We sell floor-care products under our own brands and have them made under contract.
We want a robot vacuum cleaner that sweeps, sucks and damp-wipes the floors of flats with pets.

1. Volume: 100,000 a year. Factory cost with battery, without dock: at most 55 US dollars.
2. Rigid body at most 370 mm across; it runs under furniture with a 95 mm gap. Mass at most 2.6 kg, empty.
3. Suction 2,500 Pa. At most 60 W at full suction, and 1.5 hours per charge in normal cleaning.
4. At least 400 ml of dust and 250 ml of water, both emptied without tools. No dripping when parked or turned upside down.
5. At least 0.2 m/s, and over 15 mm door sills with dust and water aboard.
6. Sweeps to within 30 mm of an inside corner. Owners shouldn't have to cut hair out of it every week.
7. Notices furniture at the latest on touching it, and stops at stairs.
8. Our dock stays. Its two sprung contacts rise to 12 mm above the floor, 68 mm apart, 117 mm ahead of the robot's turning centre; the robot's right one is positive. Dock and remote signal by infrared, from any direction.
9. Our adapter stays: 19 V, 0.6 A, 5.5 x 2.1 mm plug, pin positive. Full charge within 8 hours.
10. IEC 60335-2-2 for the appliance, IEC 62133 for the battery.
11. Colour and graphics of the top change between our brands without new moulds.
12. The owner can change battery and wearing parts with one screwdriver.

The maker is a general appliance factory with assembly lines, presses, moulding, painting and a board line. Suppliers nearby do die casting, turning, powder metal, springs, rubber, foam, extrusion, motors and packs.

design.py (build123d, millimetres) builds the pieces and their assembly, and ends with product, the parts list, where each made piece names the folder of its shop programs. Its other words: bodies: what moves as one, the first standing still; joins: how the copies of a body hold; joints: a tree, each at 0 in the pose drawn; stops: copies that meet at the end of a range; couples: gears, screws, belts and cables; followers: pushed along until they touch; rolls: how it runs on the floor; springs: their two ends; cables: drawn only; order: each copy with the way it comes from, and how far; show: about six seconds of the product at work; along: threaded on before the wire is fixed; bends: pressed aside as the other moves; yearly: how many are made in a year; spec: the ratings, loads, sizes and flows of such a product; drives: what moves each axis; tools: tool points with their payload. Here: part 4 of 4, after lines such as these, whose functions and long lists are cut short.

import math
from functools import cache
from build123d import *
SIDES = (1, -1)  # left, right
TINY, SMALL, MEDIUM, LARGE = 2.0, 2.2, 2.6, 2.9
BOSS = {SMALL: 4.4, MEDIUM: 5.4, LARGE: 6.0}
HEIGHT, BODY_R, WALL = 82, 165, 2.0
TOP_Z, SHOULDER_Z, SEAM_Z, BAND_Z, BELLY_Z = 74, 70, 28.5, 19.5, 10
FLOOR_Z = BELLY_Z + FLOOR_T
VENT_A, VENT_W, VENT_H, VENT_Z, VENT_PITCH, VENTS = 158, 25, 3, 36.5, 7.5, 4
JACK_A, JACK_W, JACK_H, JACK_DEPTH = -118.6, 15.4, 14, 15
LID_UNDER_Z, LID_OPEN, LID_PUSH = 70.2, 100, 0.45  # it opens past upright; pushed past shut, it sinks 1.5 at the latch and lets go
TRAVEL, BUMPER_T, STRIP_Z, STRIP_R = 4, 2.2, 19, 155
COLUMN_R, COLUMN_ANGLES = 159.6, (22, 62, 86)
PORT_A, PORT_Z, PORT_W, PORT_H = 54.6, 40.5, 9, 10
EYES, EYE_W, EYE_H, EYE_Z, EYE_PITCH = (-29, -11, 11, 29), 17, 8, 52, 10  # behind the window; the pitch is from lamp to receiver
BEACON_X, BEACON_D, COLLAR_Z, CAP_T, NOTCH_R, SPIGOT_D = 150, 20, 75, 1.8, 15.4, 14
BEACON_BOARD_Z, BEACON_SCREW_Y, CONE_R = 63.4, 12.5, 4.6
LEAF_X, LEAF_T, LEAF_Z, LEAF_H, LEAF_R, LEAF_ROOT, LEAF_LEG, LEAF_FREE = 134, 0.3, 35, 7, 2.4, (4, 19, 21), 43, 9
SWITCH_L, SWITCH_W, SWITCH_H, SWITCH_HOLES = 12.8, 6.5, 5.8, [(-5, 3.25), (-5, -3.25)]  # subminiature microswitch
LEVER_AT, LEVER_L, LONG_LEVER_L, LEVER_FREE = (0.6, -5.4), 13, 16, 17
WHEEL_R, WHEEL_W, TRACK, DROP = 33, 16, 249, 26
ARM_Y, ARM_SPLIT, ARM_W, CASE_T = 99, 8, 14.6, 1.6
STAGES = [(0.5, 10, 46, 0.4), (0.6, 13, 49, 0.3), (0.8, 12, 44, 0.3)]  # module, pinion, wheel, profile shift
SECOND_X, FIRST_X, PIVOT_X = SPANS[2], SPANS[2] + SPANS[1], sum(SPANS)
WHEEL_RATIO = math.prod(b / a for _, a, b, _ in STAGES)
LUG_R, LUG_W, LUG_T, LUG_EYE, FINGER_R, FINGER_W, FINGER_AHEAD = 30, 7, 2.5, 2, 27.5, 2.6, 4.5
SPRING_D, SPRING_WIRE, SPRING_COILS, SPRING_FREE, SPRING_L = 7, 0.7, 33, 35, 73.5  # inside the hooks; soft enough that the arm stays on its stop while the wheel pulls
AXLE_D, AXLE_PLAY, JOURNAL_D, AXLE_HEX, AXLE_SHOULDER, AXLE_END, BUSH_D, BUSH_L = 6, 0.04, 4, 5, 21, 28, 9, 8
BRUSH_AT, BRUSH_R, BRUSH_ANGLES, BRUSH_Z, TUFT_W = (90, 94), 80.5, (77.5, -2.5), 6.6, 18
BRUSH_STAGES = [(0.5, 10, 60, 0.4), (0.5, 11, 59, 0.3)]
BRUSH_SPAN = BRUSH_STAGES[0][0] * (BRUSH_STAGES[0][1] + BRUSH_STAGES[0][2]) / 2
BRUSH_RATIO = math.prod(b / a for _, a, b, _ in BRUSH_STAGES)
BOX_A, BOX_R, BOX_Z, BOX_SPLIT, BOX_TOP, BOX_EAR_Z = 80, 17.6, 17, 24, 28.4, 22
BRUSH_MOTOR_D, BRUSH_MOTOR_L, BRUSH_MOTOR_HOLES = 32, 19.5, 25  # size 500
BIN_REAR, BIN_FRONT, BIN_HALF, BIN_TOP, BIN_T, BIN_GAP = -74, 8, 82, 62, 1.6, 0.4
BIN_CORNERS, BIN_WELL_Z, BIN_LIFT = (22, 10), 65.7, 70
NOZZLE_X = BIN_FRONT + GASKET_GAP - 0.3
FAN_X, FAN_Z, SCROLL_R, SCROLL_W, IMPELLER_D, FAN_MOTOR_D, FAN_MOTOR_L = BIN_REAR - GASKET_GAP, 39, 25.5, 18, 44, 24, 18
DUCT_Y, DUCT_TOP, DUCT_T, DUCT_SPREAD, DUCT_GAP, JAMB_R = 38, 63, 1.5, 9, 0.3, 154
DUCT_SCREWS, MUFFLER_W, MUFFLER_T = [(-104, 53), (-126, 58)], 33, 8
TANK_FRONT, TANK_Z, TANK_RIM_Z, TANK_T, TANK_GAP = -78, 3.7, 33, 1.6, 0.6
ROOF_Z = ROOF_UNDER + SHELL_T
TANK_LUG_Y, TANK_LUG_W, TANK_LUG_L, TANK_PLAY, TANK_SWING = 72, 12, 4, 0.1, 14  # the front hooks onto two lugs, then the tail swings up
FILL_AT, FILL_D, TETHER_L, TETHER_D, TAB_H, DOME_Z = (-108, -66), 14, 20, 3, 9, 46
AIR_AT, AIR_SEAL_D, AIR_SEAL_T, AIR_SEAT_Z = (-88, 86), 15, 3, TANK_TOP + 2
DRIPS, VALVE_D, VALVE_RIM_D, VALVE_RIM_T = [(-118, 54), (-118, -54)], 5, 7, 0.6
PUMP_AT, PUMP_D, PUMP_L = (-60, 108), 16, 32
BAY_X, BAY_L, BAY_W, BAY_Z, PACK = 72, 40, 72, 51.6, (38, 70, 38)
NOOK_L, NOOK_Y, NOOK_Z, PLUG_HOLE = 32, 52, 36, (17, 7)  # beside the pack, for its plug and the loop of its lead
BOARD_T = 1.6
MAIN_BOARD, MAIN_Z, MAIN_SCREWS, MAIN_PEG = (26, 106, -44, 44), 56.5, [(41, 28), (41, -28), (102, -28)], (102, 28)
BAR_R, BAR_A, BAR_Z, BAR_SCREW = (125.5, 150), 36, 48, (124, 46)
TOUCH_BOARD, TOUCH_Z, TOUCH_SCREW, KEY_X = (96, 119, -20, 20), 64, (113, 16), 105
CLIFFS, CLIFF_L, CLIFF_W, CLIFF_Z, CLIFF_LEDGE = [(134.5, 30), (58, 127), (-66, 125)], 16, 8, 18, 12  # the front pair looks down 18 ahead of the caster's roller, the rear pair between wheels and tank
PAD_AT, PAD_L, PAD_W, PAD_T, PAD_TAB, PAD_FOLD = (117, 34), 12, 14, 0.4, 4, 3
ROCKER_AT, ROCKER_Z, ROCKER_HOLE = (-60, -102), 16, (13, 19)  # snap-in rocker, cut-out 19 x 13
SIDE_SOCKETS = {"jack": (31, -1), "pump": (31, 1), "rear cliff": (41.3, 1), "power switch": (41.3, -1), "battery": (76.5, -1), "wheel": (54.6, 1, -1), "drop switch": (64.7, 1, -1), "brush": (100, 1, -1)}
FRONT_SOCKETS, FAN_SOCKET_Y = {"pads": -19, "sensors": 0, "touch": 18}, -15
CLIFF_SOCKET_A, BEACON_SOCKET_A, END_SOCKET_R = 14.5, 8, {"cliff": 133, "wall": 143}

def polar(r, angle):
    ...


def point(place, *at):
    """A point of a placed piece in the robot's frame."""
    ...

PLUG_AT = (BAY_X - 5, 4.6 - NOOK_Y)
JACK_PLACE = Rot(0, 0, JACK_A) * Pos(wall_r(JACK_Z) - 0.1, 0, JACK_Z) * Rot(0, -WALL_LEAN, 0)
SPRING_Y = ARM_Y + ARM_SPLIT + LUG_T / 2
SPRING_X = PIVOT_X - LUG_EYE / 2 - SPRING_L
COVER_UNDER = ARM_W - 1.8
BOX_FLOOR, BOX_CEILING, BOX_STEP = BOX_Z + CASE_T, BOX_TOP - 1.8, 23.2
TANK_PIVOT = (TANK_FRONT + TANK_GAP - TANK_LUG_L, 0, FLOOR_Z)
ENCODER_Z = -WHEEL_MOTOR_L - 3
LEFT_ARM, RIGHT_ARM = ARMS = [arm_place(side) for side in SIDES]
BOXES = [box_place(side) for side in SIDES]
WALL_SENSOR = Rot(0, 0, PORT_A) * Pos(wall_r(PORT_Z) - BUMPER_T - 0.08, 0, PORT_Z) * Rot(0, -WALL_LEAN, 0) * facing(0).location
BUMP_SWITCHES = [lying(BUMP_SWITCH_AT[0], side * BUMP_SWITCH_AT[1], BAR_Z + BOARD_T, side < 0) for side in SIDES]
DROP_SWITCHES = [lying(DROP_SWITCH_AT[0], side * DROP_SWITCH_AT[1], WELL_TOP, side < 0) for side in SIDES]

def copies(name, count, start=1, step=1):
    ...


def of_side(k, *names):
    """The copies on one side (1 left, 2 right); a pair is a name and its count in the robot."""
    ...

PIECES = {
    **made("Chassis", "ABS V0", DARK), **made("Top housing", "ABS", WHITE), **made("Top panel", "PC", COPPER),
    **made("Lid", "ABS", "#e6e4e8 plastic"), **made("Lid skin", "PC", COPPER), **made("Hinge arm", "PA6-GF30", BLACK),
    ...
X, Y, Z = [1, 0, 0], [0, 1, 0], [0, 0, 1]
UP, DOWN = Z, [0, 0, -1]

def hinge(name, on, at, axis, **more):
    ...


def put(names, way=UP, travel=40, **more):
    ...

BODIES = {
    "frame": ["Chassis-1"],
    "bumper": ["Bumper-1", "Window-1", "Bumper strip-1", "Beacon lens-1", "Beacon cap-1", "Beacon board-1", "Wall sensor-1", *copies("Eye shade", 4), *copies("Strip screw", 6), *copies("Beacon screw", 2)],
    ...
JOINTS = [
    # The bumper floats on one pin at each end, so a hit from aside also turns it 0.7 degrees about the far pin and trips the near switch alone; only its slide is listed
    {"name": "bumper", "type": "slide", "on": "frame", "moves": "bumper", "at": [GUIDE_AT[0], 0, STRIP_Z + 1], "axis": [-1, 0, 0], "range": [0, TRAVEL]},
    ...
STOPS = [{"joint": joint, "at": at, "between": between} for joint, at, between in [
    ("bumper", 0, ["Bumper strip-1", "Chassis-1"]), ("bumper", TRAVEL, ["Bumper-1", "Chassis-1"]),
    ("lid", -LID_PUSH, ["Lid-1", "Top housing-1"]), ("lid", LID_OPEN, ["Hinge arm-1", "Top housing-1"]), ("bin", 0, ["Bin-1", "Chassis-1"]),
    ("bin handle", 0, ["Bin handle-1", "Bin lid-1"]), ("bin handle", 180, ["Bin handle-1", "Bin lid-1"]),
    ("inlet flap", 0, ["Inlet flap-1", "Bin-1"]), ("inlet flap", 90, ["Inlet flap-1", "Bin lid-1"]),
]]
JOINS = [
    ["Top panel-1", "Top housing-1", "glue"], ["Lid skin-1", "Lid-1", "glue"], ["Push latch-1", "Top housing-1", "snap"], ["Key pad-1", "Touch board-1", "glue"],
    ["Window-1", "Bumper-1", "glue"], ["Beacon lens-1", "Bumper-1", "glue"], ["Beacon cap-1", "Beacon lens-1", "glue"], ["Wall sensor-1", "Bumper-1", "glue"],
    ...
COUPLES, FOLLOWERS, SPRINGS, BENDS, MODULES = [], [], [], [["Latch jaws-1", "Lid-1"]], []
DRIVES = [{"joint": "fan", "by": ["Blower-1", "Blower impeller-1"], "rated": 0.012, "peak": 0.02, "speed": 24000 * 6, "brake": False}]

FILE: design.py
for k, (side, hand, arm, gearbox) in enumerate(zip(SIDES, ("left", "right"), ARMS, BOXES), 1):
    cover, housing, leaf = (f"{hand.title()} {name}-1" for name in ("arm cover", "wheel housing", "leaf spring"))
    out, inward = [0, side, 0], [0, -side, 0]
    swing, wheel, second, first, motor, brush, idler, spinner, bump, drop = (f"{hand} {name}" for name in (
        "arm", "wheel", "second gear", "first gear", "wheel rotor", "brush", "brush idler", "brush rotor", "bumper switch", "drop switch"))
    wheel_pinion, brush_pinion = f"Pinion-{k}", f"Pinion-{k + 2}"
    BODIES |= {
        swing: [cover, *of_side(k, "Arm case", "Wheel motor", "Axle bush", ("Arm screw", 6), ("Wheel motor screw", 4), ("Gear pin", 4))],
        wheel: of_side(k, "Axle", "Axle gear", "Wheel hub", "Tyre", "Wheel screw"),
        second: of_side(k, "Second gear"), first: of_side(k, "First gear"), motor: [f"Wheel motor rotor-{k}", wheel_pinion],
        brush: of_side(k, "Brush gear", "Brush hub", "Brush arms", "Brush screw", ("Tuft", 6)), idler: of_side(k, "Brush idler"), spinner: [f"Brush motor rotor-{k}", brush_pinion],
        bump: of_side(k, "Bumper switch lever"), drop: of_side(k, "Drop switch lever"),
    }
    JOINTS += [
        hinge(swing, "frame", point(arm, PIVOT_X, 0, ARM_SPLIT), [0, -1, 0], range=[0, DROP], lifted=True),
        hinge(wheel, swing, point(arm, 0, 0, COVER_UNDER + BUSH_L / 2), Y),
        hinge(second, swing, point(arm, SECOND_X, 0, ARM_SPLIT), Y), hinge(first, swing, point(arm, FIRST_X, 0, ARM_SPLIT), Y),
        hinge(motor, swing, point(arm, PIVOT_X, 0, -2), Y),
        hinge(brush, "frame", point(gearbox, 0, 0, BOX_Z - 2), [0, 0, -side]), hinge(idler, "frame", point(gearbox, BRUSH_SPAN, 0, BOX_STEP), [0, 0, -side]),
        hinge(spinner, "frame", point(gearbox, 0, 0, BOX_TOP + 2), [0, 0, -side]),
        hinge(bump, "frame", point(BUMP_SWITCHES[k - 1], *LEVER_AT, SWITCH_H / 2), [0, 0, side], range=[0, LEVER_FREE]),
        hinge(drop, "frame", point(DROP_SWITCHES[k - 1], *LEVER_AT, SWITCH_H / 2), [0, 0, side], range=[0, LEVER_FREE]),
    ]
    STOPS += [{"joint": swing, "at": at, "between": [cover, housing]} for at in (0, DROP)]
    for follows, drive, (_, small, large, _), between in [
        (second, wheel, STAGES[2], of_side(k, "Second gear", "Axle gear")), (first, second, STAGES[1], of_side(k, "First gear", "Second gear")),
        (motor, first, STAGES[0], [wheel_pinion, f"First gear-{k}"]),
        (idler, brush, BRUSH_STAGES[1], of_side(k, "Brush idler", "Brush gear")), (spinner, idler, BRUSH_STAGES[0], [brush_pinion, f"Brush idler-{k}"]),
    ]:
        COUPLES.append({"follows": follows, "drive": drive, "ratio": -large / small, "between": between})
    FOLLOWERS += [{"joint": bump, "between": [f"Bumper switch lever-{k}", "Bumper-1"], "toward": -1}, {"joint": drop, "between": [f"Drop switch lever-{k}", cover], "toward": -1}]
    # Motor torque, rated and stalled, through the ratio at 70% (wheels) and 75% (brushes)
    DRIVES += [
        {"joint": wheel, "by": of_side(k, "Wheel motor", "Wheel motor rotor"), "rated": round(0.0025 * WHEEL_RATIO * 0.7, 2), "peak": round(0.016 * WHEEL_RATIO * 0.7, 2), "speed": round(5000 * 6 / WHEEL_RATIO), "brake": False},
        {"joint": brush, "by": of_side(k, "Brush motor", "Brush motor rotor"), "rated": round(0.0015 * BRUSH_RATIO * 0.75, 3), "peak": round(0.008 * BRUSH_RATIO * 0.75, 2), "speed": round(4800 * 6 / BRUSH_RATIO), "brake": False},
    ]
    column = polar(COLUMN_R, COLUMN_ANGLES[0])
    SPRINGS += [
        {"copy": f"Arm spring-{k}", "from": ["frame", [SPRING_X, side * SPRING_Y, WHEEL_R + LUG_R]], "to": [swing, [SPRING_X + SPRING_L, side * SPRING_Y, WHEEL_R + LUG_R]]},
        # The leaf is listed from root to tip; it presses square to its leg, nearly straight ahead, with 0.8 to 1.3 N
        {"copy": leaf, "from": ["frame", [LEAF_X, side * LEAF_ROOT[1], LEAF_Z + 6]], "to": ["bumper", [column[0] - BOSS[SMALL] / 2 - 0.2, side * (column[1] + 0.6), LEAF_Z + 6]]},
    ]
    JOINS += [
        # Retaining compound keeps the pinions on their flats; thread locker secures the screws that go into metal
        [wheel_pinion, f"Wheel motor rotor-{k}", "glue"], [brush_pinion, f"Brush motor rotor-{k}", "glue"], [*of_side(k, "Wheel screw", "Axle"), "glue"],
        *([screw, f"{name}-{k}", "glue"] for name in ("Wheel motor", "Brush motor") for screw in of_side(k, (f"{name} screw", 4))),
        [f"Axle bush-{k}", cover, "press"],  # captive between the axle gear and the wheel
        [*of_side(k, "Axle", "Axle gear"), "press"], [*of_side(k, "Tyre", "Wheel hub"), "overmould"], [*of_side(k, "Idler pin", "Brush case"), "press"],
        [*of_side(k, "Hair seal", "Brush case"), "glue"], [f"Bumper switch-{k}", "Sensor board-1", "solder"],
        [*of_side(k, "Hinge pin", "Hinge arm"), "press"], [f"Handle pin-{k}", "Bin lid-1", "press"], [f"Flap pin-{k}", "Bin lid-1", "press"],
        [f"Charging pad-{k}", "Chassis-1", "crimp"],  # two tabs folded over inside
        *([pin, f"Arm case-{k}", "press"] for pin in of_side(k, ("Gear pin", 4))), *([f"Brush arms-{k}", insert, "overmould"] for insert in of_side(k, "Brush hub", ("Tuft", 6))),
    ]
    MODULES += [
        {"group": f"{hand} wheel drive", "steps": [put(of_side(k, "Wheel motor", "Wheel motor rotor")), put(wheel_pinion, out, 12)]},
        {"group": f"{hand} output", "steps": [put(f"Axle gear-{k}"), put(f"Axle-{k}", out, 20)]},
        {"group": f"{hand} cover", "steps": [put(cover), put(f"Axle bush-{k}", out, 12)]},
        {"group": f"{hand} tyred wheel", "steps": [put(f"Wheel hub-{k}"), put(f"Tyre-{k}", out, 20)]},
        {"group": f"{hand} arm", "steps": [
            put(f"Arm case-{k}"), put(of_side(k, ("Gear pin", 4)), out, 20), put(f"@{hand} wheel drive", inward, 20), put(of_side(k, ("Wheel motor screw", 4)), out, 15),
            put(f"First gear-{k}", out, 20), put(f"@{hand} output", out, 20), put(f"Second gear-{k}", out, 30), put(f"@{hand} cover", out, 30),
            put(of_side(k, ("Arm screw", 6)), out, 20), put(f"@{hand} tyred wheel", out, 20), put(f"Wheel screw-{k}", out, 15)]},
        {"group": f"{hand} brush motor", "steps": [put(of_side(k, "Brush motor", "Brush motor rotor")), put(brush_pinion, DOWN, 12)]},
        {"group": f"{hand} brush cover", "steps": [put(f"Brush cover-{k}"), put(f"@{hand} brush motor", UP, 15), put(of_side(k, ("Brush motor screw", 4)), DOWN, 15)]},
        {"group": f"{hand} brush drive", "steps": [
            put(f"Brush case-{k}"), put(f"Idler pin-{k}", UP, 20), put(f"Hair seal-{k}", DOWN, 10), put(f"Brush gear-{k}", UP, 25), put(f"Brush idler-{k}", UP, 20), put(f"@{hand} brush cover", UP, 20)]},
        {"group": f"{hand} brush", "steps": [
            put(f"Brush hub-{k}"), put(f"Brush arms-{k}", UP, 10), *(put(name, [*polar(1, BRUSH_ANGLES[k - 1] + 120 * n), 0], 15) for n, name in enumerate(of_side(k, ("Tuft", 6))))]},
    ]

ORDER = [
    *MODULES,
    {"group": "caster", "steps": [put("Caster fork-1"), put("Caster stem-1", DOWN, 35), put("Caster ring-1", UP, 10), put("Caster roller-1", DOWN, 25), put("Roller pin-1", Y, 30)]},
    {"group": "nozzle", "steps": [put("Nozzle-1"), put("Blade-1", UP, 55)]},
    {"group": "blower", "steps": [put(["Blower-1", "Blower impeller-1"]), put("Fan gasket-1", X, 10), put("Spout seal-1", Y, 10)]},
    {"group": "exhaust", "steps": [put("Exhaust duct-1"), put("Exhaust foam-1", DOWN, 30)]},
    {"group": "sensor bar", "steps": [put("Sensor board-1"), put(["Bumper switch-1", "Bumper switch lever-1"], UP, 10), put(["Bumper switch-2", "Bumper switch lever-2"], UP, 10)]},
    {"group": "touch key", "steps": [put("Touch board-1"), put("Key pad-1", UP, 10)]},
    {"group": "lid", "steps": [put("Lid-1"), put("Lid skin-1", UP, 10)]},
    {"group": "top", "steps": [
        put("Top housing-1"), put(["Push latch-1", "Latch jaws-1"], UP, 25), put("@touch key", DOWN, 50), put(copies("Touch board screw", 2), DOWN, 15), put(copies("Hinge arm", 2), DOWN, 45),
        put("Hinge pin-1", Y, 20), put("Hinge pin-2", [0, -1, 0], 20), put("Top panel-1", UP, 10), put("@lid", UP, 20), put(copies("Hinge screw", 4), DOWN, 15)]},
    {"group": "bumper", "steps": [
        put("Bumper-1"), put("Wall sensor-1", [*polar(-1, PORT_A), 0], 15), put("Window-1", X, 60), put("Beacon lens-1", UP, 15), put("Beacon cap-1", UP, 10),
        *(put(name, [*polar(-1, bearing), 0], 15) for name, bearing in zip(copies("Eye shade", 4), EYES)),
        put("Beacon board-1", DOWN, 50), put(copies("Beacon screw", 2), DOWN, 15)]},
    {"group": "prefilter", "steps": [put("Mesh frame-1"), put("Mesh-1", [-1, 0, 0], 10)]},
    {"group": "bin lid", "steps": [
        put("Bin lid-1"), put("Bin seal-1", DOWN, 25), put("Bin handle-1", UP, 15), put("Inlet flap-1", DOWN, 20),
        put(["Handle pin-1", "Flap pin-1"], Y, 15), put(["Handle pin-2", "Flap pin-2"], [0, -1, 0], 15)]},
    {"group": "filter", "steps": [put("Filter-1"), put("Filter seal-1", DOWN, 50)]},
    {"group": "bin", "steps": [put("Bin-1"), put("@prefilter", UP, 55), put("@filter", UP, 55), put("@bin lid", UP, 35)]},
    {"group": "tank", "steps": [
        put("Tank-1"), put("Tank cover-1", UP, 30), put(["Tank plug-1", "Air valve-1", "Tank vent-1"], UP, 10), put(copies("Drip valve", 2), DOWN, 10), put(copies("Hook tape", 3), DOWN, 10), put("Mop cloth-1", DOWN, 10)]},
    put("Chassis-1"), put(copies("Charging pad", 2), DOWN, 15), put(copies("Cliff sensor", 6), UP, 30), put("Power switch-1", DOWN, 30), put("Battery plug-1", DOWN, 45),
    put("Battery cushion-1", DOWN, 50), put("Air seal-1", DOWN, 35),
    put("@left brush drive"), put("@right brush drive"), put(copies("Brush case screw", 6), UP, 30),
    put("@left arm", UP, 70), put("@right arm", UP, 70), put(["Left wheel housing-1", "Right wheel housing-1"], UP, 45), put(copies("Housing screw", 6), UP, 40),
    put(copies("Arm spring", 2), UP, 15), put(["Drop switch-1", "Drop switch lever-1"], UP, 15), put(["Drop switch-2", "Drop switch lever-2"], UP, 15), put(copies("Drop switch screw", 2), UP, 15),
    put("@nozzle", DOWN, 55), put(copies("Nozzle screw", 2), DOWN, 15), put("Inlet gasket-1", [-1, 0, 0], 20),
    put(copies("Fan mount", 2)), put("@blower", UP, 60), put(copies("Blower washer", 2)), put(copies("Blower screw", 2)), put("@exhaust", UP, 35), put(copies("Duct screw", 2), UP, 15),
    put("Air pump-1", UP, 60), put("Jack-1", UP, 20), put(["Left leaf spring-1", "Right leaf spring-1"], UP, 20), put(copies("Leaf screw", 2), UP, 20),
    put("@sensor bar", UP, 15), put(copies("Sensor board screw", 2), UP, 15), put("Main board-1", UP, 15), put(copies("Main board screw", 3), UP, 15),
    put("@bin", UP, 60),
    # The touch key's lead is plugged in while the top is held 80 above its place, and the bumper's two leads while the bumper is held 70 ahead
    put("@top", UP, 80), put(copies("Top screw", 7), DOWN, 55),
    {"put": ["@bumper"], "path": [[0, 0, 8], [70, 0, 0]]}, put("Bumper strip-1", DOWN, 20), put(copies("Strip screw", 6), DOWN, 20),
    put("Battery-1", DOWN, 40), put("Battery door-1", DOWN, 15), put(copies("Door screw", 2), DOWN, 15), put("@caster", DOWN, 40),
    put("@left brush", DOWN, 15), put("@right brush", DOWN, 15), put(copies("Brush screw", 2), DOWN, 15),
    {"put": ["@tank"], "turn": {"at": list(TANK_PIVOT), "axis": [0, -1, 0], "angle": TANK_SWING}, "path": [[-TANK_LUG_L - 0.5, 0, 0], [0, 0, -50]]},
]


def mouth(x, y, board_z, bearing, height=2.5):
    """Where a lead enters a socket that opens toward that bearing, and the way it points there."""
    return (x, y, board_z + BOARD_T + height), (*polar(-1, bearing), 0)


def side_socket(name, side, height=2.5):
    return mouth(SIDE_SOCKETS[name][0], side * MAIN_BOARD[3], MAIN_Z, side * 90, height)


def front_socket(name, height=1.5):
    return mouth(MAIN_BOARD[1], FRONT_SOCKETS[name], MAIN_Z, 0, height)


def inner_socket(bearing):
    return mouth(*polar(BAR_R[0], bearing), BAR_Z, bearing + 180, 1.5)


def end_socket(name, side):
    return mouth(*polar(END_SOCKET_R[name], side * BAR_A), BAR_Z, side * (BAR_A + 90), 1.5)


def row(centre, step, count):
    """Terminals side by side."""
    return [tuple(Vector(centre) + Vector(step) * (k - (count - 1) / 2)) for k in range(count)]


def lead(d, terminals, heading, way, socket, pitch, body="frame", colours=("red", "black", "yellow", "white", "blue")):
    """Wires that leave their terminals on the body, run side by side along the way, and end in a socket: the first on pin 1, the others in turn.
    Where the two rows run against each other, the lead takes half a twist."""
    entry, into = socket
    count, spread, aside = len(terminals), Vector(terminals[-1]) - Vector(terminals[0]), Vector(into).cross(Vector(Z))
    first = spread.normalized() if count > 1 else aside
    twist = (Vector(entry) - Vector(terminals[0])).cross(first).normalized() if aside.dot(first) < -0.1 else Vector()
    lie = lambda share: (first + (aside - first) * share + twist * math.sin(math.pi * share)).normalized()
    bundles = [row(at, lie(k / (len(way) + 1)) * d * 1.1, count) for k, at in enumerate(way, 1)]
    tidy = lambda values: [round(v, 2) for v in values]
    return [
        {"d": d, "finish": f"{colours[k % len(colours)]} rubber", "through": [[body, tidy(start), tidy(heading)], *(["frame", tidy(wires[k])] for wires in bundles), ["frame", tidy(pin), tidy(into)]]}
        for k, (start, pin) in enumerate(zip(terminals, row(Vector(entry) + Vector(into), aside * pitch, count)))
    ]


def on_side(side, *points):
    return [(x, side * y, z) for x, y, z in points]


PUMP_TOP, BACK, RIGHT = FLOOR_Z + PUMP_L, (-1, 0, 0), (0, -1, 0)
PACK_WIRES = ("red", "red", "white", "black", "black")
PACK_LEAD = [  # it lies in a loop in the nook, long enough to plug in while the pack is out
    row((BAY_X + 11, -PACK[1] / 2, 32), (1.5, 0, 0), 5), row((BAY_X + 11.5, -45, 29), (1.5, 0, 0), 5), row((BAY_X + 12, -45, 18), (0.6, 1.5, 0), 5),
    row((BAY_X + 3, -42, 13.5), (0, 1.5, 0), 5), row((PLUG_AT[0], -44, 16), (3, 1, 0), 5), row((*PLUG_AT, NOOK_Z - 12), (3, 0, 0), 5),
]
PAD_TABS = [(PAD_AT[0] - PAD_L / 2 + 1.5, side * PAD_AT[1], FLOOR_Z + PAD_T) for side in SIDES]
PAD_PINS = row(front_socket("pads", 2.5)[0], (0, -4, 0), 2)  # the outer ways of a three-way plug
TOUCH_LOOP = [(106, 33, 66.5), (116, 44, 65), (118, 62, 63), (123, 69, 63), (130, 62, 62.5), (132, 48, 62), (131, 32, 62), (120, 20, 60.5)]
BEACON_LOOP = [(135, -5, 61.5), (133, -24, 62), (131, -43, 62), (125, -49, 62), (120, -42, 61), (122, -24, 59.5), (122, -2, 59), (116, 12, 55)]
WALL_LOOP = [(86, 123, 44), (77, 127, 54), (59, 127, 59), (52, 132, 61), (57, 137, 62), (72, 128, 63), (91, 113, 61), (105, 101, 55)]
REAR_CLIFF_WAYS = {  # inside the left wheel to the main board, outside the right wheel to the sensor board
    1: ([(-71, 117, 34), (-73, 106, 45), (-66, 94, 49), (-45, 90.5, 50), (8, 90, 50), (30, 70, 53)], side_socket("rear cliff", 1, 1.5)),
    -1: ([(-62, -130, 31), (-48, -137, 36), (-20, -143, 42), (20, -143, 46), (48, -138, 54), (72, -128, 62), (91, -113, 61), (105, -101, 55)], end_socket("wall", -1)),
}
CABLES = [
    *({"d": 1.3, "finish": f"{colour} rubber", "through": [["frame", list(start), RIGHT], *(["frame", list(at)] for at in loop), ["frame", list(pin), UP]]} for colour, start, *loop, pin in zip(PACK_WIRES, *PACK_LEAD)),
    *lead(1.3, row((*PLUG_AT, NOOK_Z + 9), (3, 0, 0), 5), UP, [(73, -51, 55)], side_socket("battery", -1), 2.5, colours=PACK_WIRES),
    *lead(1.4, row((FAN_X - 30, -FAN_MOTOR_D / 2, FAN_Z + 1.5), (1.6, 0, 0), 4), (0, -0.8, 0.6), [(-104, -32, 53), (-88, -68, 58), (-60, -88, 61), (-25, -91, 62), (2, -90, 62), (17, -70, 61.5), (16, -32, 60.6)], mouth(MAIN_BOARD[0], FAN_SOCKET_Y, MAIN_Z, 180), 2.5),
    *lead(1.4, [(ROCKER_AT[0] + x, ROCKER_AT[1] + y, ROCKER_Z + 17) for y in (3.5, -3.5) for x in (-1, 1)], UP, [(-54, -96, 49), (-32, -90.5, 56), (10, -90.5, 56), (37, -72, 59)], side_socket("power switch", -1), 2.5, colours=("red",)),
    *lead(1.2, [point(JACK_PLACE, -JACK_DEPTH - 3, way * 2.5, 0) for way in SIDES], (*polar(-1, JACK_A), 0), [(-62, -115, 40), (-50, -99, 44), (-32, -90.5, 49), (8, -90, 50), (28, -70, 56)], side_socket("jack", -1), 2),
    *lead(1, row((PUMP_AT[0] + 4, PUMP_AT[1], PUMP_TOP + 2.5), (0, 8, 0), 2), UP, [(-49, 99, 57), (-30, 90.5, 58), (8, 90, 58), (28, 70, 60)], side_socket("pump", 1), 2),
    {"d": 4, "finish": "white rubber", "through": [["frame", [*PUMP_AT, PUMP_TOP + 2], UP], ["frame", [*((a + b) / 2 for a, b in zip(PUMP_AT, AIR_AT)), 62]], ["frame", [*AIR_AT, ROOF_Z + 4], DOWN]]},
    *lead(1.2, PAD_TABS[:1], UP, [(112, 30, 38), (113, 10, 48), (116, -12, 52)], (PAD_PINS[0], BACK), 0, colours=("black",)),
    *lead(1.2, PAD_TABS[1:], UP, [(110, -30, 38), (113, -22, 52)], (PAD_PINS[1], BACK), 0),
    *lead(0.9, row(front_socket("sensors")[0], RIGHT, 12), X, [], inner_socket(0), 1, colours=("grey",)),
    # The leads of touch key, beacon and wall sensor lie in service loops, 125 long or more
    *lead(0.8, row(mouth(KEY_X, TOUCH_BOARD[3], TOUCH_Z, 90, 1.5)[0], BACK, 3), Y, TOUCH_LOOP, front_socket("touch"), 1, colours=("red", "yellow", "black")),
    *lead(0.8, row((BEACON_X - 6, 0, BEACON_BOARD_Z - 1.5), Y, 3), BACK, BEACON_LOOP, inner_socket(BEACON_SOCKET_A), 1, "bumper", ("red", "yellow", "black")),
    *lead(0.8, [point(WALL_SENSOR, x, 0, -3.5) for x in (-1.5, -0.5, 0.5, 1.5)], (*polar(-1, PORT_A), 0), WALL_LOOP, end_socket("wall", 1), 1, "bumper"),
]
for side, hand, arm, gearbox, switch in zip(SIDES, ("left", "right"), ARMS, BOXES, DROP_SWITCHES):
    front_cliff, side_cliff, rear_cliff = (row((x, side * y, CLIFF_Z + 5), (*polar(1, math.degrees(math.atan2(side * y, x)) + 90), 0), 4) for x, y in CLIFFS)
    CABLES += [
        *lead(1, row(point(arm, PIVOT_X - 9, 0, ENCODER_Z - 3.5), (0, 0, 1.5), 5), (0, -side, 0), on_side(side, (46, 53, 41), (52, 53, 53)), side_socket("wheel", side), 2, f"{hand} arm"),
        *lead(0.8, [point(switch, -SWITCH_W - 3, y, SWITCH_H / 2) for y in (-5.08, 0)], BACK, on_side(side, (41, 90.5, 57), (45, 81, 53), (61, 66, 54)), side_socket("drop switch", side, 1.5), 1),
        *lead(1, [point(gearbox, 0, way * (BRUSH_MOTOR_D / 2 - 3), BOX_TOP + BRUSH_MOTOR_L + 3) for way in (side, -side)], UP, on_side(side, (94, 86, 61), (101.5, 70, 59.5)), side_socket("brush", side), 2),
        *lead(0.8, front_cliff, UP, on_side(side, (130, 31, 33), (119, 31, 41), (115.5, 30, 47.5)), inner_socket(side * CLIFF_SOCKET_A), 1),
        *lead(0.8, side_cliff, UP, on_side(side, (62, 122, 42), (70, 121, 53), (84, 112, 55), (96, 98, 55)), end_socket("cliff", side), 1),
        *lead(0.8, rear_cliff[::-1], UP, *REAR_CLIFF_WAYS[side], 1),
    ]

product = {
    "name": "Robot vacuum cleaner with mop",
    "yearly": 100000,
    "pieces": PIECES,
    "bodies": BODIES,
    "joins": JOINS,
    "joints": JOINTS,
    "stops": STOPS,
    "couples": COUPLES,
    "followers": FOLLOWERS,
    "springs": SPRINGS,
    "bends": BENDS,
    "drives": DRIVES,
    "rolls": {"along": X, "wheels": [["left wheel", "Tyre-1"], ["right wheel", "Tyre-2"], ["caster roller", "Caster roller-1"]]},
    "tools": [{"on": "Bin-1", "at": [(BIN_REAR + BIN_FRONT) / 2, 0, FAN_Z], "payload_kg": 0.2}, {"on": "Tank-1", "at": [-115, 0, 20], "payload_kg": 0.3}],
    # Rails. Pack: 14.4 V (16.8 full), 3.8 A at full suction and 6 A for the moment before stalled wheels are cut off. It passes its plug in the bay,
    #   a 5 A fuse and the rocker, which cuts every drive; plug pins are doubled for it. The 12 V motors are pulsed down to their voltage.
    #   Charge: 19 V 0.6 A from the jack (pin plus) or the two pads (right plus), through a diode each and a 1 A fuse, to a CN3704 step-down charger (0.51 A, 16.8 V), which needs
    #   no controller and feeds the pack ahead of the rocker. Logic: 3.3 V 0.6 A from a step-down converter, which pack or adapter feeds.
    # Wheel motors: a DRV8871 each (limit 1.4 A), with their Hall encoders on the same 5-wire lead. Drop switches: an input each, 2 wires, on a plug that fits no supply.
    # Brush motors (0.6 A stalled): a low-side AO3400A each, over a shunt by which the controller cuts off a jam; 2 wires.
    #   The right motor takes plus on the other tag, so that both brushes sweep inward.
    # Air pump: a low-side AO3400A, 2 wires. Its tube leads to the tank's air valve.
    # Fan: its own driver, 2.8 A, on a 4-wire lead: red plus, black ground, yellow speed input, white pulse. The pack's thermistor is the white wire of the pack's lead, and goes to the charger.
    # Sensor board: grey 12-wire ribbon; it carries the eyes and bumper switches, and takes the leads of cliff and wall sensors (4 wires) and beacon (3).
    #   Only the left rear cliff sensor is plugged into the main board.
    #   The rear cliff sensors are snapped in half a turn round from the others, so that red meets the same terminal on all six.
    # Touch key: 3 wires. There is no stop button: the drop switches, the key and the rocker stop it.
    "cables": CABLES,
    "order": ORDER,
    "show": [
        {"move": {"roll": 400, "left brush": 1080, "right brush": 1080, "fan": 3600, "inlet flap": 60}, "seconds": 2, "steady": True},
        {"move": {"bumper": TRAVEL}, "seconds": 0.3},
        {"move": {"roll": 250, "bumper": 0, "left brush": 1440, "right brush": 1440, "fan": 5400, "caster swivel": 180}, "seconds": 1},
        {"move": {"lid": LID_OPEN, "inlet flap": 0}, "seconds": 1},
        {"move": {"bin handle": 90}, "seconds": 0.5},
        {"move": {"bin": BIN_LIFT}, "seconds": 1},
    ],
    "spec": {
        "size": [None, None, HEIGHT], "grams": 2300, "volts": 14.4, "watts": 60, "run_hours": 1.5,
        "flows": [
            {"of": "air", "bar": 0.025, "in": [NOZZLE_X + 10, 0, BELLY_Z + 4], "out": [*polar(JAMB_R - MUFFLER_T - 6, VENT_A), 50], "open": {"inlet flap": 60}, "bore": 8},
            {"of": "water", "bar": 0.02, "in": [*FILL_AT, TANK_RIM_Z - 6], "out": [*DRIPS[1], TANK_Z + TANK_T + 1.5], "bore": 1},
        ],
    },
}
